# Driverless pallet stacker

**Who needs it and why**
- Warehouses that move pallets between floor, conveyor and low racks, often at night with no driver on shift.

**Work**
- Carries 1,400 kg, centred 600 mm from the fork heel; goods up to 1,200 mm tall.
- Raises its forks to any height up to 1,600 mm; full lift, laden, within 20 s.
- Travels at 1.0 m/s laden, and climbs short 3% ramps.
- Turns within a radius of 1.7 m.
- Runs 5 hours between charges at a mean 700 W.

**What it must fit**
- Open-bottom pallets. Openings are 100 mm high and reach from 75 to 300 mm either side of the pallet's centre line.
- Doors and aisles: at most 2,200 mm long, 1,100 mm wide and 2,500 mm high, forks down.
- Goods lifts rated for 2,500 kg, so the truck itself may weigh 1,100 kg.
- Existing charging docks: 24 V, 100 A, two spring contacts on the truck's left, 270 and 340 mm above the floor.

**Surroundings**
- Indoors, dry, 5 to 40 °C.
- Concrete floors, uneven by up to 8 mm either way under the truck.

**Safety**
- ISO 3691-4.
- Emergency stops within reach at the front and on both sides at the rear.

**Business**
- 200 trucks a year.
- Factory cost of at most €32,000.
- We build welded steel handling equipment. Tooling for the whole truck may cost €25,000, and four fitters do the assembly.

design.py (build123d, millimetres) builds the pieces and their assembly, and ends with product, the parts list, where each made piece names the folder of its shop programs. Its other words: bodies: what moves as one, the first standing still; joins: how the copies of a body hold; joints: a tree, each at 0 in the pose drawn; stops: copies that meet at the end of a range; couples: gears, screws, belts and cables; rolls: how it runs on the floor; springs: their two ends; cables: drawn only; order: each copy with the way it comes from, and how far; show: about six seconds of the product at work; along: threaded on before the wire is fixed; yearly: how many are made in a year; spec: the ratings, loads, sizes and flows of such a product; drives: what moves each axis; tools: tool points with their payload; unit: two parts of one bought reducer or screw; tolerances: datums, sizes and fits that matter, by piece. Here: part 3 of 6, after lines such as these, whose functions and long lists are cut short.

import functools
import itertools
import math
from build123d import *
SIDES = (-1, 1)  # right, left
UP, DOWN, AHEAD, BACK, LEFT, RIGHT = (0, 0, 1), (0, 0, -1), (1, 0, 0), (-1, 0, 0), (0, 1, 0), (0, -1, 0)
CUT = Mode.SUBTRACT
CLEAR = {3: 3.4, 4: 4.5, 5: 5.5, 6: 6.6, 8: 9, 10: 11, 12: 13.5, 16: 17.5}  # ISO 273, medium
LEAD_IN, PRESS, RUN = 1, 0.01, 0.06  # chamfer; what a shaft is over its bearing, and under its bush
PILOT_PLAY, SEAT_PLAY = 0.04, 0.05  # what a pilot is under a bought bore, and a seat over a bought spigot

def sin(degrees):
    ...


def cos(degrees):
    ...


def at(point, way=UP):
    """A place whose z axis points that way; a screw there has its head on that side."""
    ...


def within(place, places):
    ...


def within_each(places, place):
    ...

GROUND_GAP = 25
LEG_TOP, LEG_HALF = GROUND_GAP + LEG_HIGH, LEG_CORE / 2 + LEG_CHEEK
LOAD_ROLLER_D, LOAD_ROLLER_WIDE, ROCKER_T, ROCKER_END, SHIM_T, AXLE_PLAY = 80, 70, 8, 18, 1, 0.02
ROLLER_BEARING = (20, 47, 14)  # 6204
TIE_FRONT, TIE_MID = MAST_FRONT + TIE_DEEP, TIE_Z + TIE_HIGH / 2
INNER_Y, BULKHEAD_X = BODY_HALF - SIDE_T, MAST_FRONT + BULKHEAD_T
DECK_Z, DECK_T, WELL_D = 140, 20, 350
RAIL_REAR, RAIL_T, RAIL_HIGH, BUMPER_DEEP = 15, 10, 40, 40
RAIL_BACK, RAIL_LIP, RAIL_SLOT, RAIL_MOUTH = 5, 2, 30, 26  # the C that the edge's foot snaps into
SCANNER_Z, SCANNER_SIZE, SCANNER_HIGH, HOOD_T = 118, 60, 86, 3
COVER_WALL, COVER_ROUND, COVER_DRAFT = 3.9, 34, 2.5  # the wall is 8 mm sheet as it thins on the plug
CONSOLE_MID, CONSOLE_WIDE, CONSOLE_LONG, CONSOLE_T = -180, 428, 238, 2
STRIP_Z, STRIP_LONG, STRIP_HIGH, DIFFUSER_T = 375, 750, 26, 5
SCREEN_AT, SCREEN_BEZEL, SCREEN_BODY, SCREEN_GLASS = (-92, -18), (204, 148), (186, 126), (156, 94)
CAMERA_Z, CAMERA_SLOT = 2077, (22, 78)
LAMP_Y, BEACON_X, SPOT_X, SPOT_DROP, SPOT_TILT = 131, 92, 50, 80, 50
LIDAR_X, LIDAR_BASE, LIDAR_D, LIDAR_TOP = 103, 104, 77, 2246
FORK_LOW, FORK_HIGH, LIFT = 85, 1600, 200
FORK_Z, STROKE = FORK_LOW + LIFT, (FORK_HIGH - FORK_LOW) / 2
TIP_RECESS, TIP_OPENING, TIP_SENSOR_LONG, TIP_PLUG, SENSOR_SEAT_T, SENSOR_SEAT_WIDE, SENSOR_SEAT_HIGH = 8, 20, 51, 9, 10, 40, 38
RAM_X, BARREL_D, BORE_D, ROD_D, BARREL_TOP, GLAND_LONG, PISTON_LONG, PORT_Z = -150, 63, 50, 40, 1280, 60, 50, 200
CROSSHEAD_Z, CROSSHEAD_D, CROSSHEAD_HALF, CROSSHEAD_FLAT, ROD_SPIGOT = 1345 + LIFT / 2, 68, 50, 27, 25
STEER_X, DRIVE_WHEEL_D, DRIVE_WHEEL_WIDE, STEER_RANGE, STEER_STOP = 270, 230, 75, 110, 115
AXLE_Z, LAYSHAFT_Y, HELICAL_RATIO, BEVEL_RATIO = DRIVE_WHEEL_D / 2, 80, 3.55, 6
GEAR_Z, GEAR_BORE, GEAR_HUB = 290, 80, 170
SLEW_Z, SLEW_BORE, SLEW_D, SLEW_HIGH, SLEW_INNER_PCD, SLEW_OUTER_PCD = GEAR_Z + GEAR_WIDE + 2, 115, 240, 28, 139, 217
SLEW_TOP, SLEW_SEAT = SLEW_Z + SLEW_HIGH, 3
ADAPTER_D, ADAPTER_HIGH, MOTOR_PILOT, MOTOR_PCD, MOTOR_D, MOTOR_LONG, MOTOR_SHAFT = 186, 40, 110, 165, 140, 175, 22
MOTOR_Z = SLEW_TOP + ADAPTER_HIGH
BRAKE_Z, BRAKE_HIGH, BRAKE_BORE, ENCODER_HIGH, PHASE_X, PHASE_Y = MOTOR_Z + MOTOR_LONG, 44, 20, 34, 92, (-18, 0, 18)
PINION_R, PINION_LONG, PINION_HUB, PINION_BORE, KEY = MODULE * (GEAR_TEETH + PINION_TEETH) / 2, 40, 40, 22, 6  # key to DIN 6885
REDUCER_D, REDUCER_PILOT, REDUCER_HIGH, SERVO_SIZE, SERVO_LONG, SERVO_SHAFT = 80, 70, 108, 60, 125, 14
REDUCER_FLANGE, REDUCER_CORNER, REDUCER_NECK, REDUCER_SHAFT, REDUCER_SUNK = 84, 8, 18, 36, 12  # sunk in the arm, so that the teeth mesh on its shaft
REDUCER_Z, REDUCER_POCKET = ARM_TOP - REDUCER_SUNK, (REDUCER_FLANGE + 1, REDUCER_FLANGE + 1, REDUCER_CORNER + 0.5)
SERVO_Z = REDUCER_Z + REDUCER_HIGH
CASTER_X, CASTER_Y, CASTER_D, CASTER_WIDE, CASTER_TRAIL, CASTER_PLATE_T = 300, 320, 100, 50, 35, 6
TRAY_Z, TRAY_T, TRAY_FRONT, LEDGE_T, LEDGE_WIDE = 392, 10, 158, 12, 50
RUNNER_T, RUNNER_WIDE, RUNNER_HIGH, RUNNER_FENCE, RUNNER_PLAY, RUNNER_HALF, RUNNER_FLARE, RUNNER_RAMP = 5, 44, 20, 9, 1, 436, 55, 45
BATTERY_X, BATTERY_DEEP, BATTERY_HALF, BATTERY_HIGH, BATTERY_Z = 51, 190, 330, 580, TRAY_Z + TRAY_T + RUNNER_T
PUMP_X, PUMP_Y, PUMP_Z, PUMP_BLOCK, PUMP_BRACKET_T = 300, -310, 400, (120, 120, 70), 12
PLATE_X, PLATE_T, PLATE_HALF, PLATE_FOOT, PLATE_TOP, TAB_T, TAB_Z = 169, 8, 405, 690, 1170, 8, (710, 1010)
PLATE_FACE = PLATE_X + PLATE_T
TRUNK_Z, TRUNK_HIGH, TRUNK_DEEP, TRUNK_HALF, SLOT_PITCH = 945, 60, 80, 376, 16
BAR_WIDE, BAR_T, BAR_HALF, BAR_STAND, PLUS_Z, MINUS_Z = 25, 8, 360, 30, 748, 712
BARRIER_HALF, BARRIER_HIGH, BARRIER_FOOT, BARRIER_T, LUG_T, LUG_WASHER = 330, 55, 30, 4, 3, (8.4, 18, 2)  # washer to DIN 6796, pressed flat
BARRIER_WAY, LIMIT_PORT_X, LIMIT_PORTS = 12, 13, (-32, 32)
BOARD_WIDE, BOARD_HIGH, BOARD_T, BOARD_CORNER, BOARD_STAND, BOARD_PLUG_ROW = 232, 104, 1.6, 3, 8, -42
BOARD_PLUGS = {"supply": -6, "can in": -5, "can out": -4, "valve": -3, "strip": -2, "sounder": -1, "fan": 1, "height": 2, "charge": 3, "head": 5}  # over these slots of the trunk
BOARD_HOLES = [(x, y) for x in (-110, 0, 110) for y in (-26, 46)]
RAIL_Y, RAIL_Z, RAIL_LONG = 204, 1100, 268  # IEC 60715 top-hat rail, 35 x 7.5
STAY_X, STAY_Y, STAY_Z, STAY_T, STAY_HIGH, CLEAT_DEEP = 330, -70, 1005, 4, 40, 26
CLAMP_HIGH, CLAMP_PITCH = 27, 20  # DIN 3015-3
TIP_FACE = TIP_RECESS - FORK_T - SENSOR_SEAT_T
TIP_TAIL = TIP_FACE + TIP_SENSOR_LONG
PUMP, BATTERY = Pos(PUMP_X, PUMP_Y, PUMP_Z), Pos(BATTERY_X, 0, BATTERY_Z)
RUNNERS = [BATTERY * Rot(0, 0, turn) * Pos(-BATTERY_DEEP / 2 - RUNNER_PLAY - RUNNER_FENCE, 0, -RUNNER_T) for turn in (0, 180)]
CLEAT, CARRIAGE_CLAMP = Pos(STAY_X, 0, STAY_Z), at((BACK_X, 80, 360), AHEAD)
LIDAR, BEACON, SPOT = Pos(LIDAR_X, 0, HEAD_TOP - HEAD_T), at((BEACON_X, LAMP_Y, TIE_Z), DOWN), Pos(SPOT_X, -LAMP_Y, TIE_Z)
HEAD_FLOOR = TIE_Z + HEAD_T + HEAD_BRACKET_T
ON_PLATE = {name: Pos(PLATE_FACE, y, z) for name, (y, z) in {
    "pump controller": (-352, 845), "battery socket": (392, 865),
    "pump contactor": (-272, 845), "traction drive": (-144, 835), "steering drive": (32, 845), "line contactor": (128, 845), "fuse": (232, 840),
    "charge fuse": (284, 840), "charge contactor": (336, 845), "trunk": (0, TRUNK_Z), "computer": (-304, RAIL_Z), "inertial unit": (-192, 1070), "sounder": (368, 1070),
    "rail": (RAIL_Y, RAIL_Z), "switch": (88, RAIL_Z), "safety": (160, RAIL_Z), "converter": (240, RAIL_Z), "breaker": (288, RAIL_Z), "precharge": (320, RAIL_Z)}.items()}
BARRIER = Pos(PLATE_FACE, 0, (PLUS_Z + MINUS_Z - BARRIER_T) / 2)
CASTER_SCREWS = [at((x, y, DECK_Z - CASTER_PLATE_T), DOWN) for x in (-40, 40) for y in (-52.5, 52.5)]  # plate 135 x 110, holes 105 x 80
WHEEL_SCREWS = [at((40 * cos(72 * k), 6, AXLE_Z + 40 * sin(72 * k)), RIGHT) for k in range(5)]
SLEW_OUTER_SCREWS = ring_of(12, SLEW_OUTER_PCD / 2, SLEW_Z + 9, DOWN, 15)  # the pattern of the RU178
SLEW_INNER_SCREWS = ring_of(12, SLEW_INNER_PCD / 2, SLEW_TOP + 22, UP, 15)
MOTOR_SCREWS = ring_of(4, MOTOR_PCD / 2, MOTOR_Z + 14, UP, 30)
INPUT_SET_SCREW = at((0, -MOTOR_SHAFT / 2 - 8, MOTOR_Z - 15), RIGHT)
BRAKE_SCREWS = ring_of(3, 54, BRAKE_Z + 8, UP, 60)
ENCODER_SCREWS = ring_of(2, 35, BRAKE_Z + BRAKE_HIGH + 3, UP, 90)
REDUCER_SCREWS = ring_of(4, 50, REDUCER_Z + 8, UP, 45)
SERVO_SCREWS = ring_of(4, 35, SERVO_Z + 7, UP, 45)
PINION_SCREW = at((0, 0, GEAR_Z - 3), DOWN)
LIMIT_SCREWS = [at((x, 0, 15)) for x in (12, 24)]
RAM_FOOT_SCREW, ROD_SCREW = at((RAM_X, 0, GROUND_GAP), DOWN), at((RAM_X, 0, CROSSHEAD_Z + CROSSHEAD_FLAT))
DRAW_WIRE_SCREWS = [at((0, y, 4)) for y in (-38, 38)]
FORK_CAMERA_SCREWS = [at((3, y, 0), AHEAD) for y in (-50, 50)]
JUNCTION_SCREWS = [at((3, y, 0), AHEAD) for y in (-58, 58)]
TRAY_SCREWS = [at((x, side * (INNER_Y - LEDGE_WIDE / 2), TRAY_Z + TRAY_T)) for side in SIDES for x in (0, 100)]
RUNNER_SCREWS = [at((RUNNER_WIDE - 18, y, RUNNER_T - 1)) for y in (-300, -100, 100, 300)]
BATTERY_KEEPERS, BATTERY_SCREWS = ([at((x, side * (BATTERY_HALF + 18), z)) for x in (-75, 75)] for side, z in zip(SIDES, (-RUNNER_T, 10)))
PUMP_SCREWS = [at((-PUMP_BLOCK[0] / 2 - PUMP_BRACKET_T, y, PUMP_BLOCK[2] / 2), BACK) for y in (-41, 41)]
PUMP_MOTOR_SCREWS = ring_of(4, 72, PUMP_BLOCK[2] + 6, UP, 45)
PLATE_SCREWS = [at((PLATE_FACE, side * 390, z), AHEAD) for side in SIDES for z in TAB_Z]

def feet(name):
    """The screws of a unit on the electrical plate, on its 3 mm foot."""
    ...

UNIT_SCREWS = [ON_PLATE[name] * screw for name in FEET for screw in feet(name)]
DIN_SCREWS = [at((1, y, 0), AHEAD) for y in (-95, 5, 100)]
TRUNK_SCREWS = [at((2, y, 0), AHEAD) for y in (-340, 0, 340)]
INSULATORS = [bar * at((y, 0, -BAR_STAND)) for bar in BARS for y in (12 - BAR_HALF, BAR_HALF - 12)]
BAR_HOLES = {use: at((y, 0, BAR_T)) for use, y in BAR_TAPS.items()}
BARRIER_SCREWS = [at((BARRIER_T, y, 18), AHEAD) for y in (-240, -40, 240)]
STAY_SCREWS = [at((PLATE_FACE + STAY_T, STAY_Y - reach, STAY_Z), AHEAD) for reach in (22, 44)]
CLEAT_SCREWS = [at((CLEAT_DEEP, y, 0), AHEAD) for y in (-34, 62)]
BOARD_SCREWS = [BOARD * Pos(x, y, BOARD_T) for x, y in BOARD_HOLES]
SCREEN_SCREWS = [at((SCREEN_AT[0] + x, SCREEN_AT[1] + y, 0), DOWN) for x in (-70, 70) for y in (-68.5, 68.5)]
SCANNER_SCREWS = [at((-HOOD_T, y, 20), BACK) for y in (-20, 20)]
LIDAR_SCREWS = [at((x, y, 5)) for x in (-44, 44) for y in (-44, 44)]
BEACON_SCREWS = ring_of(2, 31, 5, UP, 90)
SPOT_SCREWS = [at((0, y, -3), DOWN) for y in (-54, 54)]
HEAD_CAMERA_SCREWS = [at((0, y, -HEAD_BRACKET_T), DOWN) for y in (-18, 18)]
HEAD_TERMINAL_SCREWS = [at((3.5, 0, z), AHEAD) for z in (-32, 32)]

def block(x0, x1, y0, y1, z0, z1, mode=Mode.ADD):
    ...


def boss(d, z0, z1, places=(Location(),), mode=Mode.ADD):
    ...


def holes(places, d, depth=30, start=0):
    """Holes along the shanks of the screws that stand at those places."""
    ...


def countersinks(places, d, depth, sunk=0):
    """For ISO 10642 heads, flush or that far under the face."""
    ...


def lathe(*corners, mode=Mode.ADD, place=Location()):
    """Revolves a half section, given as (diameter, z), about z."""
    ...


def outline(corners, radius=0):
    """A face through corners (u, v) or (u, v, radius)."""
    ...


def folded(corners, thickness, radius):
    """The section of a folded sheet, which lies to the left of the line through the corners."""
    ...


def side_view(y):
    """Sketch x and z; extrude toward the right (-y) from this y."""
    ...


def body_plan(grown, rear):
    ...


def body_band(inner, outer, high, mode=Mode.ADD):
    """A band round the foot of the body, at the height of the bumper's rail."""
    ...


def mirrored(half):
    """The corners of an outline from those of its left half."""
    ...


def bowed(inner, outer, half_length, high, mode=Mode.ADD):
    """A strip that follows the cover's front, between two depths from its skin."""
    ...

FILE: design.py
# ================================================================ battery tray and electrical plate
def make_battery_tray():
    with BuildPart() as tray:
        with BuildSketch(Plane.XY.offset(TRAY_Z)):
            add(outline(mirrored([(TRAY_FRONT, INNER_Y - 1), (BULKHEAD_X + 1, INNER_Y - 1)]), 8))
        extrude(amount=TRAY_T)
        countersinks(TRAY_SCREWS, 8, TRAY_T)
        holes(within(BATTERY, BATTERY_KEEPERS + BATTERY_SCREWS), 8)
        holes([runner * screw for runner in RUNNERS for screw in RUNNER_SCREWS], 4)
    return tray.part


RUNNER_SECTION = [(0, 0), (RUNNER_WIDE, 0), (RUNNER_WIDE, RUNNER_T), (RUNNER_FENCE, RUNNER_T), (RUNNER_FENCE, RUNNER_HIGH), (0, RUNNER_HIGH)]


def make_battery_runner():
    """An angle on which the pack slides; its slanted ends lead the pack in, sideways and upward."""
    with BuildPart() as runner:
        with BuildSketch(side_view(RUNNER_HALF)):
            add(outline(RUNNER_SECTION))
        extrude(amount=2 * RUNNER_HALF)
        for end in SIDES:
            split(bisect_by=Plane((0, end * RUNNER_HALF, 0), z_dir=(sin(RUNNER_FLARE) / cos(RUNNER_FLARE), end, sin(RUNNER_RAMP) / cos(RUNNER_RAMP))), keep=Keep.BOTTOM)
        countersinks(RUNNER_SCREWS, 4, RUNNER_T, sunk=1)
        boss(CLEAR[10], -RUNNER_HIGH, RUNNER_HIGH, within(RUNNERS[0].inverse() * BATTERY, [BATTERY_KEEPERS[0], BATTERY_SCREWS[0]]), CUT)
    return runner.part


def make_electrical_plate():
    notch = [ON_PLATE["battery socket"].position.Z + way * 35 for way in SIDES]
    with BuildPart() as plate:
        with BuildSketch(Plane.YZ.offset(PLATE_X)):
            add(outline([(-PLATE_HALF, PLATE_FOOT), (PLATE_HALF, PLATE_FOOT), (PLATE_HALF, notch[0]), (PLATE_HALF - 40, notch[0]), (PLATE_HALF - 40, notch[1]),
                         (PLATE_HALF, notch[1]), (PLATE_HALF, PLATE_TOP), (-PLATE_HALF, PLATE_TOP)], 8))
        extrude(amount=PLATE_T)
        holes(PLATE_SCREWS, CLEAR[8])
        holes(UNIT_SCREWS + within(BARRIER, BARRIER_SCREWS) + within(ON_PLATE["rail"], DIN_SCREWS) + within(ON_PLATE["trunk"], TRUNK_SCREWS), 5)
        holes(INSULATORS + STAY_SCREWS, 6)
        holes(BOARD_SCREWS, 3)
    return plate.part


def make_cable_stay():
    """Holds the cleat of the steered cables over the drive, well in front of the bus bars and their jumpers."""
    with BuildPart() as stay:
        with BuildSketch(Plane.XY.offset(STAY_Z)):
            add(folded([(STAY_X - STAY_T, 4 - STAY_Y), (STAY_X - STAY_T, STAY_Y), (PLATE_FACE, STAY_Y), (PLATE_FACE, STAY_Y - 56)], STAY_T, STAY_T))
        extrude(amount=STAY_HIGH / 2, both=True)
        holes(STAY_SCREWS, CLEAR[6])
        holes(within(CLEAT, CLEAT_SCREWS), 5, 40)
    return stay.part


def make_bus_bar():
    with BuildPart() as bar:
        with BuildSketch():
            RectangleRounded(2 * BAR_HALF, BAR_WIDE, 3)
            with Locations(*[(side * (BAR_HALF - 12), 0) for side in SIDES]):
                Circle(CLEAR[6] / 2, mode=CUT)
        extrude(amount=BAR_T)
        holes(BAR_HOLES.values(), CLEAR[8])
    return bar.part


def make_bus_bar_barrier():
    """Stands between plus and minus, above the lugs' palms, so that no lug can turn onto the other bar."""
    with BuildPart() as barrier:
        block(0, BARRIER_HIGH, -BARRIER_HALF, BARRIER_HALF, 0, BARRIER_T)
        block(0, BARRIER_T, -BARRIER_HALF, BARRIER_HALF, 0, BARRIER_FOOT)
        holes(BARRIER_SCREWS, 5.8)  # ISO 273, coarse
        holes([at((LIMIT_PORT_X, ON_PLATE["steering drive"].position.Y + y, BARRIER_T)) for y in LIMIT_PORTS], BARRIER_WAY)  # the limit sensors' leads pass behind the bars
    return barrier.part


def board_plug(name):
    """Where a plug stands on the board."""
    return (BOARD_PLUGS[name] * SLOT_PITCH, BOARD_PLUG_ROW)


def make_io_board():
    with BuildPart() as board:
        with BuildSketch():
            RectangleRounded(BOARD_WIDE, BOARD_HIGH, BOARD_CORNER)
            with Locations(*BOARD_HOLES):
                Circle(1.6, mode=CUT)
        extrude(amount=BOARD_T)
    return board.part


# ================================================================ standard parts
CAP_HEAD = {3: (5.5, 2.5), 4: (7, 3), 5: (8.5, 4), 6: (10, 5), 8: (13, 6), 10: (16, 8), 12: (18, 10)}  # across, key
BUTTON_HEAD = {5: (9.5, 2.75, 3), 6: (10.5, 3.3, 4), 8: (14, 4.4, 5)}  # across, high, key


def hexagon(flats, z0, z1, mode=Mode.ADD, place=Location()):
    with BuildSketch(Plane(place).offset(z0)) as section:
        RegularPolygon(flats / 2, 6, major_radius=False)
    extrude(section.sketch, amount=z1 - z0, mode=mode)

@functools.cache
def make_screw(standard, d, length):
    tip = min(0.12 * d, 0.6)
    shank = [(0, -length), (d - 2 * tip, -length), (d, tip - length)]
    with BuildPart() as screw:
        if standard == "ISO4762":
            head, key = CAP_HEAD[d]
            lathe(*shank, (d, 0), (head, 0), (head, 0.9 * d), (head - 0.18 * d, d), (0, d))
            hexagon(key, 0.45 * d, d, CUT)
        elif standard == "ISO7380":
            head, high, key = BUTTON_HEAD[d]
            lathe(*shank, (d, 0), (head, 0), (head, 0.15 * high), (0.9 * head, 0.4 * high), (0.68 * head, 0.78 * high), (1.27 * key, high), (0, high))
            hexagon(key, 0.4 * high, high, CUT)
        elif standard == "ISO4017":
            add(make_nut(d, 1.5 * d, 0.625 * d))
            lathe(*shank, (d, 0.625 * d), (0, 0.625 * d))
        elif standard == "ISO10642":
            lathe(*shank, (d, -0.62 * d), (2.24 * d, 0), (0, 0))
            hexagon(CAP_HEAD[d][1] * 0.8, -0.44 * d, 0, CUT)
        else:
            lathe(*shank, (d, 0), (0, 0))
            hexagon(d / 2, -0.58 * d, 0, CUT)
    return screw.part


@functools.cache
def make_nut(d, flats, high):
    with BuildPart() as nut:
        hexagon(flats, 0, high)
        lathe((d, 0), (flats, 0), (flats * 1.16, flats * 0.06), (flats * 1.16, high - flats * 0.06), (flats, high), (d, high), mode=Mode.INTERSECT)
    return nut.part


@functools.cache
def make_locking_nut(d, flats, high, overall):
    with BuildPart() as nut:
        add(make_nut(d, flats, high))
        lathe((d, high), (0.94 * flats, high), (0.8 * flats, overall), (d, overall))
    return nut.part


@functools.cache
def make_washer(bore, across, thick):
    with BuildPart() as washer:
        lathe((bore, 0), (across, 0), (across, thick), (bore, thick))
    return washer.part


@functools.cache
def make_bearing_ring(ring, bore, across, wide, taper=0):
    """The inner or the outer ring of a rolling bearing, on z = 0; the gap between them slopes in a taper bearing."""
    part = bore + 0.32 * (across - bore)
    with BuildPart() as bearing:
        if ring == "inner":
            lathe((bore, 0), (part, 0), (part + taper, wide), (bore, wide))
        else:
            lathe((part + 0.6, 0), (across - 0.6, 0), (across, 0.3), (across, wide - 0.3), (across - 0.6, wide), (part + 0.6 + taper, wide))
    return bearing.part


def make_clinch_stud(d, length):
    with BuildPart() as stud:
        lathe((0, 0), (d, 0), (d, length - 0.5), (d - 1, length), (0, length))
    return stud.part


def make_spring_pin(d, length):
    bore, lead = 0.6 * d, d / 6
    with BuildPart() as pin:
        lathe((bore, 0), (0.9 * d, 0), (d, lead), (d, length - lead), (0.9 * d, length), (bore, length))
        block(-0.4, 0.4, 0, d, 0, length, CUT)
    return pin.part


def make_shoulder_screw():
    with BuildPart() as screw:
        lathe((0, -13), (7, -13), (8, -12.5), (8, 0), (10, 0), (10, 16), (16, 16), (16, 23), (0, 23))
        hexagon(5, 19, 23, CUT)
    return screw.part


KEYS = {"Pinion key": (PINION_BORE, KEY, GEAR_Z + 6, 32), "Brake key": (BRAKE_BORE, KEY, BRAKE_Z + 3, 18), "Servo key": (SERVO_SHAFT, 5, SERVO_Z - 28, 20)}  # shaft, key, foot, length
KEY_DEPTHS = {5: (3, 2.3), 6: (3.5, 2.8)}  # DIN 6885: in the shaft, in the hub


def key_seat(name, mode):
    shaft, size, foot, long = KEYS[name]
    with BuildSketch(Plane.YZ.offset(shaft / 2 - KEY_DEPTHS[size][0])) as seat:
        with Locations((0, foot + long / 2)):
            SlotOverall(long, size, rotation=90)
    extrude(seat.sketch, amount=size, mode=mode)


def keyway(name, z0, z1):
    shaft, size, *_ = KEYS[name]
    block(0, shaft / 2 + KEY_DEPTHS[size][1], -size / 2, size / 2, z0, z1, CUT)


def make_key(name):
    with BuildPart() as key:
        key_seat(name, Mode.ADD)
    return key.part


# ================================================================ wheels
def make_load_roller():
    face, seat, bore = LOAD_ROLLER_WIDE / 2, LOAD_ROLLER_WIDE / 2 - ROLLER_BEARING[2], ROLLER_BEARING[1] - 2 * PRESS
    half = [(LOAD_ROLLER_D, face - 3), (LOAD_ROLLER_D - 6, face), (bore, face), (bore, seat), (40, seat)]
    with BuildPart() as roller:
        lathe(*half, *[(d, -z) for d, z in half[::-1]])
    return roller.part


CASTER_AXLE = at((-CASTER_TRAIL, 0, CASTER_D / 2), LEFT)


def make_caster_plate():
    with BuildPart() as plate:
        with BuildSketch(Plane.XY.offset(DECK_Z)):
            RectangleRounded(110, 135, 12)
        extrude(amount=-CASTER_PLATE_T)
        lathe((0, DECK_Z), (84, DECK_Z), (84, DECK_Z - 14), (20, DECK_Z - 14), (20, DECK_Z - 22.2), (34, DECK_Z - 22.2), (34, DECK_Z - 28), (0, DECK_Z - 28))
        holes(CASTER_SCREWS, CLEAR[10])
    return plate.part


def make_caster_fork():
    crown, inside = DECK_Z - 14, CASTER_WIDE / 2 + 0.5
    with BuildPart() as fork:
        lathe((20.1, crown), (88, crown), (88, crown - 8), (20.1, crown - 8))
        for y in (-inside, inside + 6):
            with BuildSketch(side_view(y)):
                add(outline([(28, crown - 2), (-30, crown - 2), (-CASTER_TRAIL - 18, CASTER_D / 2 - 16, 14), (-CASTER_TRAIL + 8, CASTER_D / 2 - 16, 14)]))
            extrude(amount=6)
        boss(15, -inside - 9, inside + 9, [CASTER_AXLE])
    return fork.part


def make_caster_wheel():
    face = CASTER_WIDE / 2
    half = [(CASTER_D, face - 4), (CASTER_D - 8, face), (70, face), (66, face - 8), (40, face - 8), (36, face), (15.1, face)]
    with BuildPart() as wheel:
        lathe(*half, *[(d, -z) for d, z in half[::-1]])
    return wheel.part


AXLE = at((0, 0, AXLE_Z), LEFT)


def make_drive_wheel_hub():
    face = DRIVE_WHEEL_WIDE / 2
    with BuildPart() as hub:
        lathe((190, -face), (190, face), (172, face), (168, 18), (45.05, 18), (45.05, 6), (160, 6), (172, -face), place=AXLE)
        holes(WHEEL_SCREWS, CLEAR[10])
    return hub.part


def make_drive_tyre():
    face = DRIVE_WHEEL_WIDE / 2
    with BuildPart() as tyre:
        lathe((190, -face), (DRIVE_WHEEL_D - 10, -face), (DRIVE_WHEEL_D, 5 - face), (DRIVE_WHEEL_D, face - 5), (DRIVE_WHEEL_D - 10, face), (190, face), place=AXLE)
    return tyre.part


# ================================================================ traction gearbox, motor, brake and encoder
LAYSHAFT, SHAFT_BEARING, TAPER_BEARING = Pos(0, LAYSHAFT_Y, 0), (25, 52, 15), (35, 72, 18)  # 6205, 30207
HELICAL_Z, HELICAL_WIDE, HELICAL_PINION = 248, 22, 2 * LAYSHAFT_Y / (1 + HELICAL_RATIO)
GEARBOX_BEARINGS = [Pos(0, 0, 275), LAYSHAFT * Pos(0, 0, 198), LAYSHAFT * Pos(0, 0, 229)]
OUTPUT_BEARINGS = [AXLE * at((0, 0, 61), DOWN), AXLE * at((0, 0, 113))]
MOTOR_BEARINGS = [Pos(0, 0, MOTOR_Z + 5), Pos(0, 0, BRAKE_Z - 20)]
CORE_Z, CORE_LONG, STATOR_D, STATOR_BORE, SHAFT_END = MOTOR_Z + 47, 80, 124, 72, MOTOR_Z - 50


def make_gearbox_case():
    with BuildPart() as case:
        lathe((0, 33), (100, 33), (100, 46), (172, 46), (172, 120), (100, 138), (0, 138), place=AXLE)
        boss(72, AXLE_Z + 35, HELICAL_Z, [Pos(0, LAYSHAFT_Y + 2, 0)])
        with BuildSketch(Plane.XY.offset(HELICAL_Z - 10)):
            Circle(GEAR_HUB / 2 + 3)
            with Locations(LAYSHAFT):
                Circle(74)
        extrude(amount=40)
        boss(GEAR_HUB, HELICAL_Z, GEAR_Z)
        boss(GEAR_BORE - 0.05, GEAR_Z, GEAR_Z + 6)
        lathe((0, 33), (62, 33), (62, 43), (TAPER_BEARING[1], 43), (TAPER_BEARING[1], 62), (158, 62), (158, 112), (TAPER_BEARING[1], 112), (TAPER_BEARING[1], 131),
              (62, 131), (62, 133), (0, 133), place=AXLE, mode=CUT)
        boss(SHAFT_BEARING[1], AXLE_Z + 60, HELICAL_Z, [LAYSHAFT], CUT)
        boss(136, HELICAL_Z - 2, HELICAL_Z + HELICAL_WIDE + 2, [LAYSHAFT], CUT)
        boss(SHAFT_BEARING[1], HELICAL_Z - 2, GEAR_Z + 6, mode=CUT)
        holes(SLEW_INNER_SCREWS, 8, 93)
    return case.part


def make_gearbox_input():
    top, pinion, bore = HELICAL_Z + HELICAL_WIDE, HELICAL_PINION - 0.2, MOTOR_SHAFT + PILOT_PLAY
    with BuildPart() as shaft:
        lathe((0, HELICAL_Z), (pinion, HELICAL_Z), (pinion, top), (SHAFT_BEARING[0], top), (SHAFT_BEARING[0], GEAR_Z + 10), (40, GEAR_Z + 10), (40, MOTOR_Z - 7),
              (bore, MOTOR_Z - 7), (bore, SHAFT_END - 2), (0, SHAFT_END - 2))
        block(0, MOTOR_SHAFT / 2 + 2.8, -KEY / 2, KEY / 2, SHAFT_END, MOTOR_Z, CUT)
        holes([INPUT_SET_SCREW], 6, 12, -2)
    return shaft.part


def make_gearbox_layshaft():
    wheel, top = HELICAL_PINION * HELICAL_RATIO - 0.2, HELICAL_Z + HELICAL_WIDE
    with BuildPart() as shaft:
        lathe((0, AXLE_Z + 52), (104 / BEVEL_RATIO, AXLE_Z + 52), (144 / BEVEL_RATIO, AXLE_Z + 72), (20, AXLE_Z + 74), (SHAFT_BEARING[0], AXLE_Z + 80),
              (SHAFT_BEARING[0], HELICAL_Z), (wheel, HELICAL_Z), (wheel, top), (0, top), place=LAYSHAFT)
    return shaft.part


def make_gearbox_output():
    crown = LAYSHAFT_Y + 0.3
    with BuildPart() as shaft:
        lathe((0, 8), (45, 8), (45, 18), (104, 18), (104, 31), (40, 31), (40, 43), (TAPER_BEARING[0], 43), (TAPER_BEARING[0], 96), (104, 96),
              (104, crown + 52 / BEVEL_RATIO), (144, crown + 72 / BEVEL_RATIO), (144, 108), (TAPER_BEARING[0], 108), (TAPER_BEARING[0], 131), (0, 131), place=AXLE)
        holes(WHEEL_SCREWS, 10, 25, 12)
    return shaft.part


def make_motor_housing():
    with BuildPart() as housing:
        lathe((0, MOTOR_Z - 4), (MOTOR_PILOT - 0.05, MOTOR_Z - 4), (MOTOR_PILOT - 0.05, MOTOR_Z), (ADAPTER_D, MOTOR_Z), (ADAPTER_D, MOTOR_Z + 14),
              (MOTOR_D - 6, MOTOR_Z + 14), (MOTOR_D - 6, BRAKE_Z), (0, BRAKE_Z))
        with Locations((0, 0, MOTOR_Z + 90)):
            with PolarLocations(MOTOR_D / 2 - 2, 20, 9):
                Box(6, 4, 140)
        block(60, 112, -28, 28, BRAKE_Z - 80, BRAKE_Z - 20)
        boss(17, BRAKE_Z - 20, BRAKE_Z - 4, [Pos(PHASE_X, y, 0) for y in PHASE_Y])
        seat = SHAFT_BEARING[1]
        lathe((0, MOTOR_Z - 4), (30, MOTOR_Z - 4), (30, MOTOR_Z + 5), (seat, MOTOR_Z + 5), (seat, MOTOR_Z + 25), (STATOR_D, MOTOR_Z + 25), (STATOR_D, BRAKE_Z - 25),
              (seat, BRAKE_Z - 25), (seat, BRAKE_Z - 4), (30, BRAKE_Z - 4), (30, BRAKE_Z), (0, BRAKE_Z), mode=CUT)
        holes(MOTOR_SCREWS, CLEAR[10])
        holes(BRAKE_SCREWS, 6, 20)
    return housing.part


def make_motor_stator():
    top = CORE_Z + CORE_LONG
    with BuildPart() as stator:
        lathe((STATOR_BORE, CORE_Z), (80, CORE_Z), (80, CORE_Z - 16), (112, CORE_Z - 16), (112, CORE_Z), (STATOR_D, CORE_Z), (STATOR_D, top), (112, top), (112, top + 16),
              (80, top + 16), (80, top), (STATOR_BORE, top))
    return stator.part


def make_motor_rotor():
    journal, core, top = SHAFT_BEARING[0], STATOR_BORE - 1.4, BRAKE_Z + BRAKE_HIGH
    with BuildPart() as rotor:
        lathe((0, SHAFT_END), (MOTOR_SHAFT - 2, SHAFT_END), (MOTOR_SHAFT, SHAFT_END + 1), (MOTOR_SHAFT, MOTOR_Z), (journal, MOTOR_Z), (journal, MOTOR_Z + 20), (32, MOTOR_Z + 20),
              (32, CORE_Z), (core, CORE_Z), (core, CORE_Z + CORE_LONG), (32, CORE_Z + CORE_LONG), (32, BRAKE_Z - 20), (journal, BRAKE_Z - 20), (journal, BRAKE_Z + 2),
              (BRAKE_BORE - 0.02, BRAKE_Z + 2), (BRAKE_BORE - 0.02, top - 3), (BRAKE_BORE - 2, top - 2), (10, top - 2), (10, top + 26), (0, top + 26))
        key_seat("Brake key", CUT)
        block(0, MOTOR_SHAFT / 2 + 2.5, -KEY / 2, KEY / 2, SHAFT_END + 4, SHAFT_END + 40)
    return rotor.part


def make_brake_magnet():
    top = BRAKE_Z + BRAKE_HIGH
    with BuildPart() as brake:
        lathe((40, BRAKE_Z), (122, BRAKE_Z), (122, BRAKE_Z + 8), (96, BRAKE_Z + 8), (96, top), (36, top),
              (36, BRAKE_Z + 10.2), (84, BRAKE_Z + 10.2), (84, BRAKE_Z + 3.8), (40, BRAKE_Z + 3.8))
        boss(10, top, top + 8, [Pos(40, 0, 0)])
        block(-8, 8, -60, -46, BRAKE_Z + 14, top - 4)  # hand release, which lets a dead truck be pushed
        lathe((0, top - 4), (8, top - 4), (8, top + 20), (14, top + 22), (14, top + 44), (0, top + 46), place=Pos(0, -54, 0))
        holes(BRAKE_SCREWS, CLEAR[6])
        holes(ENCODER_SCREWS, 4, 13)
    return brake.part


def make_brake_disc():
    with BuildPart() as disc:
        lathe((BRAKE_BORE, BRAKE_Z + 2), (34, BRAKE_Z + 2), (34, BRAKE_Z + 4), (82, BRAKE_Z + 4), (82, BRAKE_Z + 10), (34, BRAKE_Z + 10), (34, BRAKE_Z + 22), (BRAKE_BORE, BRAKE_Z + 22))
        keyway("Brake key", BRAKE_Z, BRAKE_Z + BRAKE_HIGH)
    return disc.part


def make_traction_encoder():
    foot = BRAKE_Z + BRAKE_HIGH
    with BuildPart() as encoder:
        boss(58, foot, foot + ENCODER_HIGH)
        block(-8, 8, -41, 41, foot, foot + 3)
        boss(12, foot, foot + ENCODER_HIGH + 8)
        boss(10.2, foot, foot + 28, mode=CUT)
        holes(ENCODER_SCREWS, CLEAR[4])
    return encoder.part


# ================================================================ steering
def slewing_race(grown):
    race, middle = (SLEW_BORE + SLEW_D) / 2 + grown, SLEW_Z + SLEW_HIGH / 2
    return [(race, SLEW_Z), (race, middle - 6), (race + 12, middle), (race, middle + 6), (race, SLEW_TOP)]


def make_slewing_ring_inner():
    with BuildPart() as ring:
        lathe((SLEW_BORE, SLEW_Z), *slewing_race(-0.1), (SLEW_BORE, SLEW_TOP))
        holes(SLEW_INNER_SCREWS, CLEAR[8], 60)
    return ring.part


def make_slewing_ring_outer():
    with BuildPart() as ring:
        lathe((SLEW_D, SLEW_Z), *slewing_race(0.1), (SLEW_D, SLEW_TOP))
        holes(SLEW_OUTER_SCREWS, CLEAR[8])
        boss(14, 0, 9, SLEW_OUTER_SCREWS, CUT)
    return ring.part


def make_reducer_case():
    neck = REDUCER_Z - REDUCER_NECK
    with BuildPart() as case:
        lathe((0, neck), (REDUCER_PILOT - 2, neck), (REDUCER_PILOT, neck + LEAD_IN), (REDUCER_PILOT, REDUCER_Z), (0, REDUCER_Z))  # holds the outer taper roller bearing
        with BuildSketch(Plane.XY.offset(REDUCER_Z)):
            RectangleRounded(REDUCER_FLANGE, REDUCER_FLANGE, REDUCER_CORNER)
        extrude(amount=8)
        boss(REDUCER_D, REDUCER_Z, SERVO_Z)
        lathe((0, neck), (30.1, neck), (30.1, REDUCER_Z + 24.9), (68, REDUCER_Z + 24.9), (68, SERVO_Z - 32), (30.1, SERVO_Z - 32), (30.1, SERVO_Z - 4),
              (50.05, SERVO_Z - 4), (50.05, SERVO_Z), (0, SERVO_Z), mode=CUT)
        holes(REDUCER_SCREWS, CLEAR[6])
        holes(SERVO_SCREWS, 5, 20)
    return case.part


def make_reducer_output():
    shoulder, d = GEAR_Z + PINION_LONG, PINION_BORE - 0.02
    end = shoulder - REDUCER_SHAFT
    with BuildPart() as shaft:
        lathe((0, end), (d - 2, end), (d, end + LEAD_IN), (d, shoulder), (30, shoulder), (30, REDUCER_Z + 25), (62, REDUCER_Z + 25), (62, REDUCER_Z + 50), (0, REDUCER_Z + 50))
        key_seat("Pinion key", CUT)
        holes([PINION_SCREW], 8, 28)
    return shaft.part


def make_reducer_input():
    with BuildPart() as shaft:
        lathe((0, REDUCER_Z + 50.5), (14, REDUCER_Z + 50.5), (14, SERVO_Z - 36), (36, SERVO_Z - 36), (36, SERVO_Z - 32.1), (30, SERVO_Z - 32.1), (30, SERVO_Z - 5),
              (SERVO_SHAFT, SERVO_Z - 5), (SERVO_SHAFT, SERVO_Z - 31), (0, SERVO_Z - 31))
        keyway("Servo key", SERVO_Z - 30, SERVO_Z)
    return shaft.part


def make_servo_case():
    top = SERVO_Z + SERVO_LONG
    with BuildPart() as case:
        block(-SERVO_SIZE / 2, SERVO_SIZE / 2, -SERVO_SIZE / 2, SERVO_SIZE / 2, SERVO_Z, top)
        boss(50, SERVO_Z - 3, SERVO_Z)
        boss(15, 0, SERVO_LONG, SERVO_SCREWS, CUT)
        boss(18, top, top + 10, [Pos(0, y, 0) for y in (-13, 13)])
        lathe((0, SERVO_Z - 3), (14.1, SERVO_Z - 3), (14.1, SERVO_Z + 19.9), (35, SERVO_Z + 19.9), (35, top - 39.9), (14.1, top - 39.9), (14.1, top - 14), (0, top - 14), mode=CUT)
        holes(SERVO_SCREWS, CLEAR[5])
    return case.part


def make_servo_rotor():
    top, d = SERVO_Z + SERVO_LONG, SERVO_SHAFT - 0.02
    with BuildPart() as rotor:
        lathe((0, SERVO_Z - 30), (d - 1, SERVO_Z - 30), (d, SERVO_Z - 29.5), (d, SERVO_Z + 20), (34, SERVO_Z + 20), (34, top - 40), (14, top - 40), (14, top - 16), (0, top - 16))
        key_seat("Servo key", CUT)
    return rotor.part


def make_limit_sensor():
    with BuildPart() as sensor:
        block(0, 36, -6, 6, 0, 15)
        holes(LIMIT_SCREWS, CLEAR[4])
    return sensor.part


# ================================================================ hydraulics and chains
PORT, G38, GLAND_Z = at((BARREL_D / 2 - 3, 0, PORT_Z), AHEAD), 16.66, BARREL_TOP - GLAND_LONG  # port G3/8
PISTON_LOW = GLAND_Z - STROKE - PISTON_LONG
SEAL_Z = (GLAND_Z + 30, BARREL_TOP - 8)
PISTON_Z = PISTON_LOW + LIFT / 2
PISTON_SEAL_Z, PISTON_SEAL_WIDE, PISTON_GROOVE_D = PISTON_Z + 10, 6, BORE_D - 8
BREATHER, BREATHER_D = at((BARREL_D / 2 - 3, 0, GLAND_Z - 3), AHEAD), 4  # vents the room over the piston
ELBOW = at((-18, 0, 74), BACK)


def make_cylinder_barrel():
    with BuildPart() as barrel:
        lathe((0, LEG_TOP - 9), (ROD_SPIGOT - 2, LEG_TOP - 9), (ROD_SPIGOT - 0.2, LEG_TOP - 8), (ROD_SPIGOT - 0.2, LEG_TOP), (BARREL_D, LEG_TOP), (BARREL_D, BARREL_TOP - 2),
              (BARREL_D - 4, BARREL_TOP), (ROD_D + 0.1, BARREL_TOP), (ROD_D + 0.1, GLAND_Z), (BORE_D, GLAND_Z), (BORE_D, PISTON_LOW), (30, PISTON_LOW), (30, PORT_Z - 40), (0, PORT_Z - 40))
        for z in SEAL_Z:
            boss(ROD_D + 8, z, z + 6, mode=CUT)
        boss(28, 0, 5, [PORT], CUT)
        holes([PORT], G38, 20)
        boss(14, 0, 8, [BREATHER])
        boss(BREATHER_D, -6, 8, [BREATHER], CUT)
        holes([Pos(-RAM_X, 0, 0) * RAM_FOOT_SCREW], 12, 70)
    return barrel.part


def make_cylinder_rod():
    piston, shoulder, spigot = PISTON_Z, CROSSHEAD_Z - CROSSHEAD_FLAT, ROD_SPIGOT - 0.05
    with BuildPart() as rod:
        lathe((0, piston), (BORE_D - 0.1, piston), (BORE_D - 0.1, piston + PISTON_LONG), (ROD_D, piston + PISTON_LONG), (ROD_D, shoulder), (spigot, shoulder),
              (spigot, CROSSHEAD_Z - 1), (spigot - 2, CROSSHEAD_Z), (10, CROSSHEAD_Z), (10, CROSSHEAD_Z - 28), (0, CROSSHEAD_Z - 28))
        low, high = PISTON_SEAL_Z, PISTON_SEAL_Z + PISTON_SEAL_WIDE
        lathe((PISTON_GROOVE_D, low), (BORE_D, low), (BORE_D, high), (PISTON_GROOVE_D, high), mode=CUT)
    return rod.part


def make_burst_valve():
    with BuildPart() as valve:
        boss(G38, -12, 0)
        hexagon(22, 0, 44)
        boss(20, 44, 84)
        boss(19, -18, 0, [ELBOW])  # leads the hose along the bulkhead, behind the drive arm
        boss(8, -12, 70, mode=CUT)
    return valve.part


PUMP_PORT, PUMP_VALVE = (PUMP_BLOCK[0] / 2 + 32, 30), (PUMP_BLOCK[0] / 2 + 30, -30)
PUMP_MOTOR_TOP, PUMP_STUDS, TANK_D, TANK_LONG = PUMP_BLOCK[2] + 190, [(10, -24), (10, 24)], 160, 225  # 3 L; the cylinder sweeps 1.5


def make_valve_block():
    x, y, high = PUMP_BLOCK
    with BuildPart() as valves:
        block(-x / 2, x / 2, -y / 2, y / 2, 0, high)
        boss(110, -18, 0)  # takes the tank's neck
        block(-30, 30, -35, 35, -85, 0)  # gear pump
        boss(16, 15 - TANK_LONG, -85)  # suction pipe
        boss(36, 0, 52, [at((x / 2, PUMP_VALVE[1], 35), AHEAD)])  # lowering valve's coil
        block(PUMP_VALVE[0] - 12, PUMP_VALVE[0] + 12, PUMP_VALVE[1] - 12, PUMP_VALVE[1] + 12, 35, 72)
        boss(20, 0, 44, [at((x / 2, PUMP_PORT[1], 40), AHEAD)])  # elbow
        boss(19, 0, 40, [Pos(*PUMP_PORT, 0)])
        hexagon(19, 0, 18, place=at((0, -y / 2, 35), RIGHT))  # relief valve
        holes(PUMP_SCREWS, 10, 34)
        holes(PUMP_MOTOR_SCREWS, 6, 20)
    return valves.part


def make_pump_motor():
    with BuildPart() as motor:
        lathe((0, PUMP_BLOCK[2]), (114, PUMP_BLOCK[2]), (114, PUMP_MOTOR_TOP - 8), (104, PUMP_MOTOR_TOP), (0, PUMP_MOTOR_TOP))
        boss(14, PUMP_MOTOR_TOP, PUMP_MOTOR_TOP + 12, [Pos(*stud, 0) for stud in PUMP_STUDS])
        with BuildSketch(Plane.XY.offset(PUMP_BLOCK[2])):
            RectangleRounded(*PUMP_BLOCK[:2], 8)
        extrude(amount=6)
        holes(PUMP_MOTOR_SCREWS, CLEAR[6], 6)
    return motor.part


def make_oil_tank():
    filler = at((TANK_D / 2 - 14, 0, -54), (1, 0, 1))
    with BuildPart() as tank:
        lathe((0, -TANK_LONG), (TANK_D - 16, -TANK_LONG), (TANK_D, 10 - TANK_LONG), (TANK_D, -36), (116, -22), (116, 0), (0, 0))
        boss(24, 0, 34, [filler])
        boss(30, 34, 46, [filler])  # breather cap
        lathe((0, 3 - TANK_LONG), (TANK_D - 18, 3 - TANK_LONG), (TANK_D - 6, 12 - TANK_LONG), (TANK_D - 6, -38), (110, -24), (110, 0), (0, 0), mode=CUT)
        boss(18, 0, 34, [filler], CUT)
    return tank.part


def make_tank_band():
    with BuildPart() as band:
        lathe((116, -15), (118, -15), (118, -3), (116, -3))
        boss(10, -12, 12, [at((0, -63.5, -9), AHEAD)])
    return band.part


ANCHOR_TOP = 95


def make_chain_anchor():
    with BuildPart() as anchor:
        boss(16, -40, 48)
        block(-8, 8, -11, 11, 48, ANCHOR_TOP)
        boss(6, -13, 13, [at((0, 0, ANCHOR_TOP - 10), LEFT)])
    return anchor.part


def make_buffer():
    with BuildPart() as buffer:
        lathe((0, -12), (8, -12), (8, 0), (28, 0), (28, 6), (24, FORK_LOW - LEG_TOP), (0, FORK_LOW - LEG_TOP))
    return buffer.part


# ================================================================ sensors and lamps
def make_proximity_switch():
    with BuildPart() as switch:
        boss(12, -39, 10)
        hexagon(17, 0, 4)
    return switch.part


def make_tip_sensor():
    with BuildPart() as sensor:
        boss(18, TIP_FACE, TIP_TAIL)
        boss(8, TIP_TAIL, TIP_TAIL + TIP_PLUG)  # M8 connector, IEC 61076-2-104
        hexagon(24, 0, 4)
    return sensor.part


def make_height_encoder():
    with BuildPart() as encoder:
        block(-30, 30, -30, 30, 0, 80)
        block(-12, 12, -45, 45, 0, 4)
        boss(10, 80, 90, [Pos(-20, 0, 0)])
        boss(12, 0, 7, [at((30, 0, 50), AHEAD)])
        holes(DRAW_WIRE_SCREWS, CLEAR[5])
    return encoder.part


def make_wire_eye():
    with BuildPart() as eye:
        lathe((0, -10), (6, -10), (6, 0), (14, 0), (10, 6), (0, 6))
        boss(20, -2.5, 2.5, [at((0, 0, 15), AHEAD)])
        boss(10, -3, 3, [at((0, 0, 15), AHEAD)], CUT)
    return eye.part


def sockets(places, d=10, long=6):
    boss(d, -1, long, places)


CAMERA_SOCKET = at((16, 15, 0), AHEAD)


def make_pallet_camera():
    with BuildPart() as camera:
        block(0, 16, -43, 43, -15, 15)
        block(0, 3, -57, 57, -8, 8)
        boss(16, 0, 5, [at((0, y, 0), BACK) for y in (-22, 0, 22)])
        sockets([CAMERA_SOCKET], long=4)
        holes(FORK_CAMERA_SCREWS, CLEAR[5])
    return camera.part


JUNCTION_DROP, JUNCTION_INLET = 42, at((CLAMP_HIGH / 2, 0, 32))


def make_junction_box():
    with BuildPart() as box:
        block(0, 52, -50, 50, -32, 32)
        block(0, 3, -66, 66, -9, 9)
        sockets([at((JUNCTION_DROP, y, -32), DOWN) for y in (-30, 0, 30)] + [JUNCTION_INLET])
        holes(JUNCTION_SCREWS, CLEAR[5])
    return box.part


SCANNER_GLAND = at((12, 0, 0), DOWN)  # of the scanner's own lead, whose plug is at the safety controller


def make_scanner_base():
    with BuildPart() as base:
        with BuildSketch():
            with Locations((SCANNER_SIZE / 2, 0)):
                RectangleRounded(SCANNER_SIZE, SCANNER_SIZE, 6)
        extrude(amount=42)
        block(0, 4, -12, 12, 42, 72)
        sockets([SCANNER_GLAND])
        holes(SCANNER_SCREWS, 3, 11)
    return base.part


def make_scanner_window():
    with BuildPart() as window:
        lathe((0, 42), (52, 42), (50, SCANNER_HIGH - 4), (44, SCANNER_HIGH), (0, SCANNER_HIGH), place=Pos(SCANNER_SIZE / 2 + 1, 0, 0))
    return window.part


LIDAR_SOCKETS = {"supply": at((0, -9, 0), DOWN), "data": at((0, 9, 0), DOWN)}


def make_navigation_lidar():
    top = LIDAR_TOP - LIDAR.position.Z
    with BuildPart() as lidar:
        with BuildSketch():
            RectangleRounded(LIDAR_BASE, LIDAR_BASE, 8)
        extrude(amount=5)
        lathe((0, 0), (LIDAR_BASE, 0), (LIDAR_BASE, 50), (LIDAR_BASE - 8, 56), (LIDAR_D - 6, 56), (LIDAR_D - 6, 62), (LIDAR_D, 62), (LIDAR_D, top - 5),
              (LIDAR_D - 10, top), (0, top))
        sockets(LIDAR_SOCKETS.values(), 12, 14)
        holes(LIDAR_SCREWS, CLEAR[5])
    return lidar.part


def make_head_camera():
    with BuildPart() as camera:
        block(-13, 13, -13, 13, 0, 104)
        block(-10, 10, -25, 25, 0, 10)
        boss(15, 0, 5, [at((13, 0, CAMERA_Z - HEAD_FLOOR + z), AHEAD) for z in (-26, 4, 26)])
        sockets([at((-13, 0, TIE_MID - 7.5 - HEAD_FLOOR), BACK)])
        holes(HEAD_CAMERA_SCREWS, 4, 14)
    return camera.part


def make_head_terminals():
    with BuildPart() as terminals:
        block(0, 26, -36, 36, -24, 24)
        block(0, 3.5, -9, 9, -40, 40)
        sockets([at((26, y, z), AHEAD) for y, z in ((20, -8), (0, 10), (0, -10), (-20, 10), (-20, -12))])
        holes(HEAD_TERMINAL_SCREWS, CLEAR[4])
    return terminals.part


def make_beacon_base():
    with BuildPart() as base:
        lathe((0, 0), (76, 0), (76, 5), (50, 5), (48, 44), (0, 44))
        holes(BEACON_SCREWS, CLEAR[5])
    return base.part


def make_beacon_lens():
    with BuildPart() as lens:
        lathe((0, 44), (54, 44), (54, 86), (46, 92), (0, 92))
    return lens.part


SPOT_BEAM = at((0, 0, -SPOT_DROP), (cos(SPOT_TILT), 0, -sin(SPOT_TILT)))


def make_spot_lamp():
    with BuildPart() as lamp:
        block(-12, 12, -62, 62, -3, 0)
        for side in SIDES:
            block(-12, 12, side * 38, side * 41, -SPOT_DROP - 12, 0)
        boss(14, -44, 44, [at((0, 0, -SPOT_DROP), LEFT)])
        lathe((0, -22), (52, -22), (72, -4), (72, 16), (0, 16), place=SPOT_BEAM)
        holes(SPOT_SCREWS, CLEAR[5])
        boss(10, -3, 0, mode=CUT)
    return lamp.part


def make_spot_lens():
    with BuildPart() as lens:
        lathe((0, 16), (64, 16), (60, 20), (30, 23), (0, 24), place=SPOT_BEAM)
    return lens.part


def make_light_strip():
    with BuildPart() as strip:
        bowed(-COVER_WALL - 10, -COVER_WALL, STRIP_LONG / 2 + 4, STRIP_HIGH + 16)
    return strip.part


def make_bumper():
    with BuildPart() as bumper:
        with BuildSketch(Plane.XY.offset(GROUND_GAP)):
            add(body_plan(RAIL_T + BUMPER_DEEP, RAIL_REAR))
        extrude(amount=RAIL_HIGH - 2)
        fillet([edge for edge in bumper.edges().filter_by(Plane.XY) if edge.center().X > RAIL_REAR + 1], 12)
        with BuildSketch(Plane.XY.offset(GROUND_GAP)):
            add(body_plan(RAIL_T, RAIL_REAR))
        extrude(amount=RAIL_HIGH, mode=CUT)
        body_band(RAIL_BACK, RAIL_T + 1, RAIL_MOUTH)
        body_band(RAIL_BACK, RAIL_T - RAIL_LIP, RAIL_SLOT - 1)
    return bumper.part


# ================================================================ console
def make_touchscreen_case():
    with BuildPart() as case:
        with BuildSketch(Plane.XY.offset(CONSOLE_T)):
            with Locations(SCREEN_AT):
                RectangleRounded(*SCREEN_BEZEL, 6)
        extrude(amount=6)
        with BuildSketch(Plane.XY.offset(CONSOLE_T)):
            with Locations(SCREEN_AT):
                RectangleRounded(*SCREEN_BODY, 3)
        extrude(amount=-30)
        with BuildSketch(Plane.XY.offset(CONSOLE_T + 6)):
            with Locations(SCREEN_AT):
                Rectangle(*SCREEN_GLASS)
        extrude(amount=-2, mode=CUT)
        sockets([at((*SCREEN_AT, CONSOLE_T - 30), DOWN)], 12)
        holes(SCREEN_SCREWS, 3, 7)
    return case.part


def make_touchscreen_glass():
    with BuildPart() as glass:
        with BuildSketch(Plane.XY.offset(CONSOLE_T + 4)):
            with Locations(SCREEN_AT):
                Rectangle(*SCREEN_GLASS)
        extrude(amount=1.5)
    return glass.part


BUTTON_BACK = 42
BUTTON_BARREL = [(0, -BUTTON_BACK), (19, -BUTTON_BACK), (19, -16), (22, -16), (22, 0)]  # M22 x 1.5


def make_stop_button():
    with BuildPart() as button:
        lathe(*BUTTON_BARREL, (30, 0), (30, 8), (20, 8), (20, 16), (40, 18), (40, 26), (30, 31), (0, 33))
    return button.part


def make_push_button():
    with BuildPart() as button:
        lathe(*BUTTON_BARREL, (29, 0), (29, 8), (27, 10), (23, 10), (23, 12), (0, 13))
    return button.part


def make_key_switch():
    with BuildPart() as switch:
        lathe(*BUTTON_BARREL, (29, 0), (29, 10), (24, 14), (0, 14))
        block(-1.2, 1.2, -4.5, 4.5, 4, 14, CUT)
    return switch.part


# ================================================================ supply and controls
BATTERY_GLANDS = [at((x, BATTERY_HALF, 90), LEFT) for x in (-20, -46)]  # the pack's own leads and plug go out with it
BATTERY_POLES, SOCKET_MOUTH, SOCKET_TAIL, PLUG_TAIL = (-15, 15), -21, 25, -91
BATTERY_EYE_Y = BATTERY_HALF - 30  # with the pack at its stop it stands clear of the truck: the hoist holds this end up before the stop is taken out
BATTERY_BUS = (80, BATTERY_HALF, 550)


def make_battery():
    with BuildPart() as battery:
        block(-BATTERY_DEEP / 2, BATTERY_DEEP / 2, -BATTERY_HALF, BATTERY_HALF, 0, BATTERY_HIGH)
        fillet(battery.edges().filter_by(Axis.Z), 5)
        block(-BATTERY_DEEP / 2 + 6, BATTERY_DEEP / 2 - 6, -BATTERY_HALF - 32, BATTERY_HALF + 32, 0, 10)
        block(-55, 55, BATTERY_HALF, BATTERY_HALF + 36, 294, 306)  # handle
        block(-45, 45, BATTERY_HALF, BATTERY_HALF + 26, 294, 306, CUT)
        block(-BATTERY_DEEP / 2, BATTERY_DEEP / 2, -5, 5, BATTERY_HIGH, BATTERY_HIGH + 26)  # lifting bar
        block(-25, 25, -5, 5, BATTERY_HIGH, BATTERY_HIGH + 16, CUT)
        block(-40, 40, BATTERY_EYE_Y - 5, BATTERY_EYE_Y + 5, BATTERY_HIGH, BATTERY_HIGH + 26)  # outer lifting eye
        block(-25, 25, BATTERY_EYE_Y - 5, BATTERY_EYE_Y + 5, BATTERY_HIGH, BATTERY_HIGH + 16, CUT)
        sockets(BATTERY_GLANDS, 24)
        sockets([at(BATTERY_BUS, LEFT)])
        holes(BATTERY_SCREWS, CLEAR[8])
        with BuildSketch():  # the far foot slides under the keepers' heads
            with Locations(*within_each(BATTERY_KEEPERS, Pos(0, -10, 0))):
                SlotCenterToCenter(20, 12, rotation=90)
                Polygon((-10, -4), (10, -4), (6, 3), (-6, 3), align=None)
        extrude(amount=10, mode=CUT)
    return battery.part


def make_battery_plug():
    with BuildPart() as plug:
        block(PLUG_TAIL, SOCKET_MOUTH, -22, 22, -32, 32)
        block(PLUG_TAIL, PLUG_TAIL + 10, -22, 22, -46, 46)  # grip
        boss(12, 0, 20, [at((SOCKET_MOUTH, 0, z), AHEAD) for z in BATTERY_POLES])
    return plug.part


def make_battery_socket():
    """Looks back through the plate's notch, and ends ahead of the pack's path."""
    with BuildPart() as socket:
        foot_plate("battery socket", 12, 56)
        block(SOCKET_MOUTH, SOCKET_TAIL, -22, 22, -32, 32)
        boss(12, 0, 24, [at((SOCKET_MOUTH, 0, z), AHEAD) for z in BATTERY_POLES], CUT)
    return socket.part

def foot_plate(name, half_wide, half_high):
    block(0, 3, -half_wide, half_wide, -half_high, half_high)
    holes(feet(name), CLEAR[5])


CONTACTOR_STUD, LINE_STUD, COIL_X, MIRROR_X = (76, 14, 10), (80, 22), 26, 48


def make_contactor():
    with BuildPart() as contactor:
        foot_plate("pump contactor", 20, 52)
        block(0, 62, -24, 24, -32, 32)
        boss(14, 0, 14, [at((62, side * CONTACTOR_STUD[1], CONTACTOR_STUD[2]), AHEAD) for side in SIDES])
        sockets([at((x, 0, 32)) for x in (COIL_X, MIRROR_X)])
    return contactor.part


def make_line_contactor():
    with BuildPart() as contactor:
        foot_plate("line contactor", 20, 60)
        block(0, 66, -26, 26, -44, 36)
        boss(20, 0, 14, [at((66, 0, side * LINE_STUD[1]), AHEAD) for side in SIDES])
        sockets([at((x, 0, 32)) for x in (COIL_X, MIRROR_X)])
    return contactor.part


FUSE_STUDS = {"battery": (0, 35), "line": (-14, -35), "charge": (14, -35)}
CHARGE_FUSE_STUDS, FUSE_TAP = [(0, -35), (0, 35)], at((16, -26, -35), RIGHT)


def fuse_holder(half, studs, d):
    foot_plate("fuse", 14, 67)
    block(0, 26, -half, half, -50, 50)
    block(26, 36, -12, 12, -24, 24)
    boss(d, 0, 16, [at((26, y, z), AHEAD) for y, z in studs])


def make_main_fuse():
    with BuildPart() as fuse:
        fuse_holder(26, FUSE_STUDS.values(), 20)
        sockets([FUSE_TAP], 8)
    return fuse.part


def make_charging_fuse():
    with BuildPart() as fuse:
        fuse_holder(20, CHARGE_FUSE_STUDS, 14)
    return fuse.part


TRACTION_PORTS = {"plus": (-66, -38), "minus": (-36, -38), "U": (56, 12), "V": (34, 12), "W": (12, 12), "encoder": (-40, 12)}
STEERING_PORTS = {"plus": (-30, -25), "minus": (0, -25), "motor": (38, -20), "encoder": (38, 12)}
PUMP_PORTS = {"plus": (-26, 6), "minus": (26, -32), "motor plus": (-26, -32), "motor minus": (0, -32)}
LEDGE_X, LEDGE_Z = 20, {"traction drive": 52, "steering drive": 40, "pump controller": 40}  # the drives' signal sockets face forward from a low ledge
SIGNAL_PORTS = {"traction drive": {"speed": -48, "brake": -32, "can in": -16, "logic": 16, "torque off": 32, "can out": 48},
                "steering drive": {"can out": -32, "angle": -16, "logic": 0, "torque off": 16, "can in": 32},
                "pump controller": {"can out": -16, "logic": 0, "can in": 16}}


def signal_sockets(drive):
    sockets([at((LEDGE_X, y, LEDGE_Z[drive]), AHEAD) for y in SIGNAL_PORTS[drive].values()])


def make_traction_drive():
    with BuildPart() as drive:
        foot_plate("traction drive", 102, 65)
        block(0, LEDGE_X, -85, 85, -65, 65)
        block(0, 70, -85, 85, -65, 32)
        fillet(drive.edges().filter_by(Plane.YZ).group_by(Axis.X)[-1], 6)
        boss(17, 0, 10, [at((70, y, z), AHEAD) for y, z in TRACTION_PORTS.values()])
        signal_sockets("traction drive")
    return drive.part


def make_steering_drive():
    with BuildPart() as drive:
        foot_plate("steering drive", 40, 68)
        block(0, LEDGE_X, -55, 55, -52, 52)
        block(0, 45, -55, 55, -52, 22)
        boss(16, 0, 8, [at((45, y, z), AHEAD) for y, z in STEERING_PORTS.values()])
        signal_sockets("steering drive")
        sockets([at((LIMIT_PORT_X, y, -52), DOWN) for y in LIMIT_PORTS])
    return drive.part


def make_pump_controller():
    with BuildPart() as controller:
        foot_plate("pump controller", 30, 68)
        block(0, LEDGE_X, -42, 42, -52, 52)
        block(0, 55, -42, 42, -52, 22)
        boss(17, 0, 8, [at((55, y, z), AHEAD) for y, z in PUMP_PORTS.values()])
        signal_sockets("pump controller")
    return controller.part


def make_computer():
    with BuildPart() as computer:
        foot_plate("computer", 85, 40)
        block(0, 46, -70, 70, -60, 60)
        with Locations((51, 0, 0)):
            with GridLocations(0, 12, 1, 12):
                Box(10, 3, 120)
        sockets([at((28, y, -60), DOWN) for y in (-48, -16, 16, 48)])
        boss(9, -1, 130, [at((24, y, 60)) for y in (-50, 50)])  # wireless LAN antennas
    return computer.part


def make_inertial_unit():
    with BuildPart() as unit:
        foot_plate("inertial unit", 12, 40)
        block(0, 30, -19, 19, -20, 20)
        sockets([at((20, 0, -20), DOWN)])
    return unit.part


def make_sounder():
    with BuildPart() as sounder:
        foot_plate("sounder", 10, 46)
        boss(56, 0, 38, [at((0, 0, 0), AHEAD)])
        boss(30, 34, 38, [at((0, 0, 0), AHEAD)], CUT)
        sockets([at((24, 0, -27), DOWN)], 8)
    return sounder.part


def make_din_rail():
    with BuildPart() as rail:
        block(0, 7.5, -RAIL_LONG / 2, RAIL_LONG / 2, -13.5, 13.5)
        block(6.5, 7.5, -RAIL_LONG / 2, RAIL_LONG / 2, -17.5, 17.5)
        block(1, 7.5, -RAIL_LONG / 2, RAIL_LONG / 2, -12.5, 12.5, CUT)
        holes(DIN_SCREWS, CLEAR[5])
    return rail.part


def rail_unit(wide, deep, below, above, front=()):
    """A unit that hooks behind the lips of the top-hat rail; sockets at (x, y) below and above, and at (y, z) in front."""
    with BuildPart() as unit:
        block(4, deep, -wide / 2, wide / 2, -48, 48)
        chamfer(unit.edges().filter_by(Axis.Y).group_by(Axis.X)[-1], 8)
        block(6.4, 7.5, -wide / 2, wide / 2, -17.6, 17.6, CUT)
        block(4, 6.4, -wide / 2, wide / 2, -16.9, 16.9, CUT)
        sockets([at((x, y, -48), DOWN) for x, y in below] + [at((x, y, 48)) for x, y in above] + [at((deep, y, z), AHEAD) for y, z in front], 9)
    return unit.part


def make_ethernet_switch():
    return rail_unit(30, 84, [(x, y) for x in (26, 46, 66) for y in (-8, 8)], [(40, 0)])


BRAKE_SOCKET = (-38, 0)


def make_safety_controller():
    return rail_unit(90, 84, [(x, y) for x in (14, 32, 50, 68) for y in (-32, -16, 0, 16, 32)], [(28, -24), (28, 24), (56, 0), (14, -8), (14, 8)], [BRAKE_SOCKET])


def make_converter():
    return rail_unit(54, 84, [(x, y) for x in (26, 46, 66) for y in (-16, 0, 16)], [(40, -12), (20, 12)])


def make_precharge_unit():
    return rail_unit(22, 84, [(26, 0), (52, 0)], [(20, 0)])


def make_breaker():
    return rail_unit(18, 70, [(38, 0)], [(38, 0)])
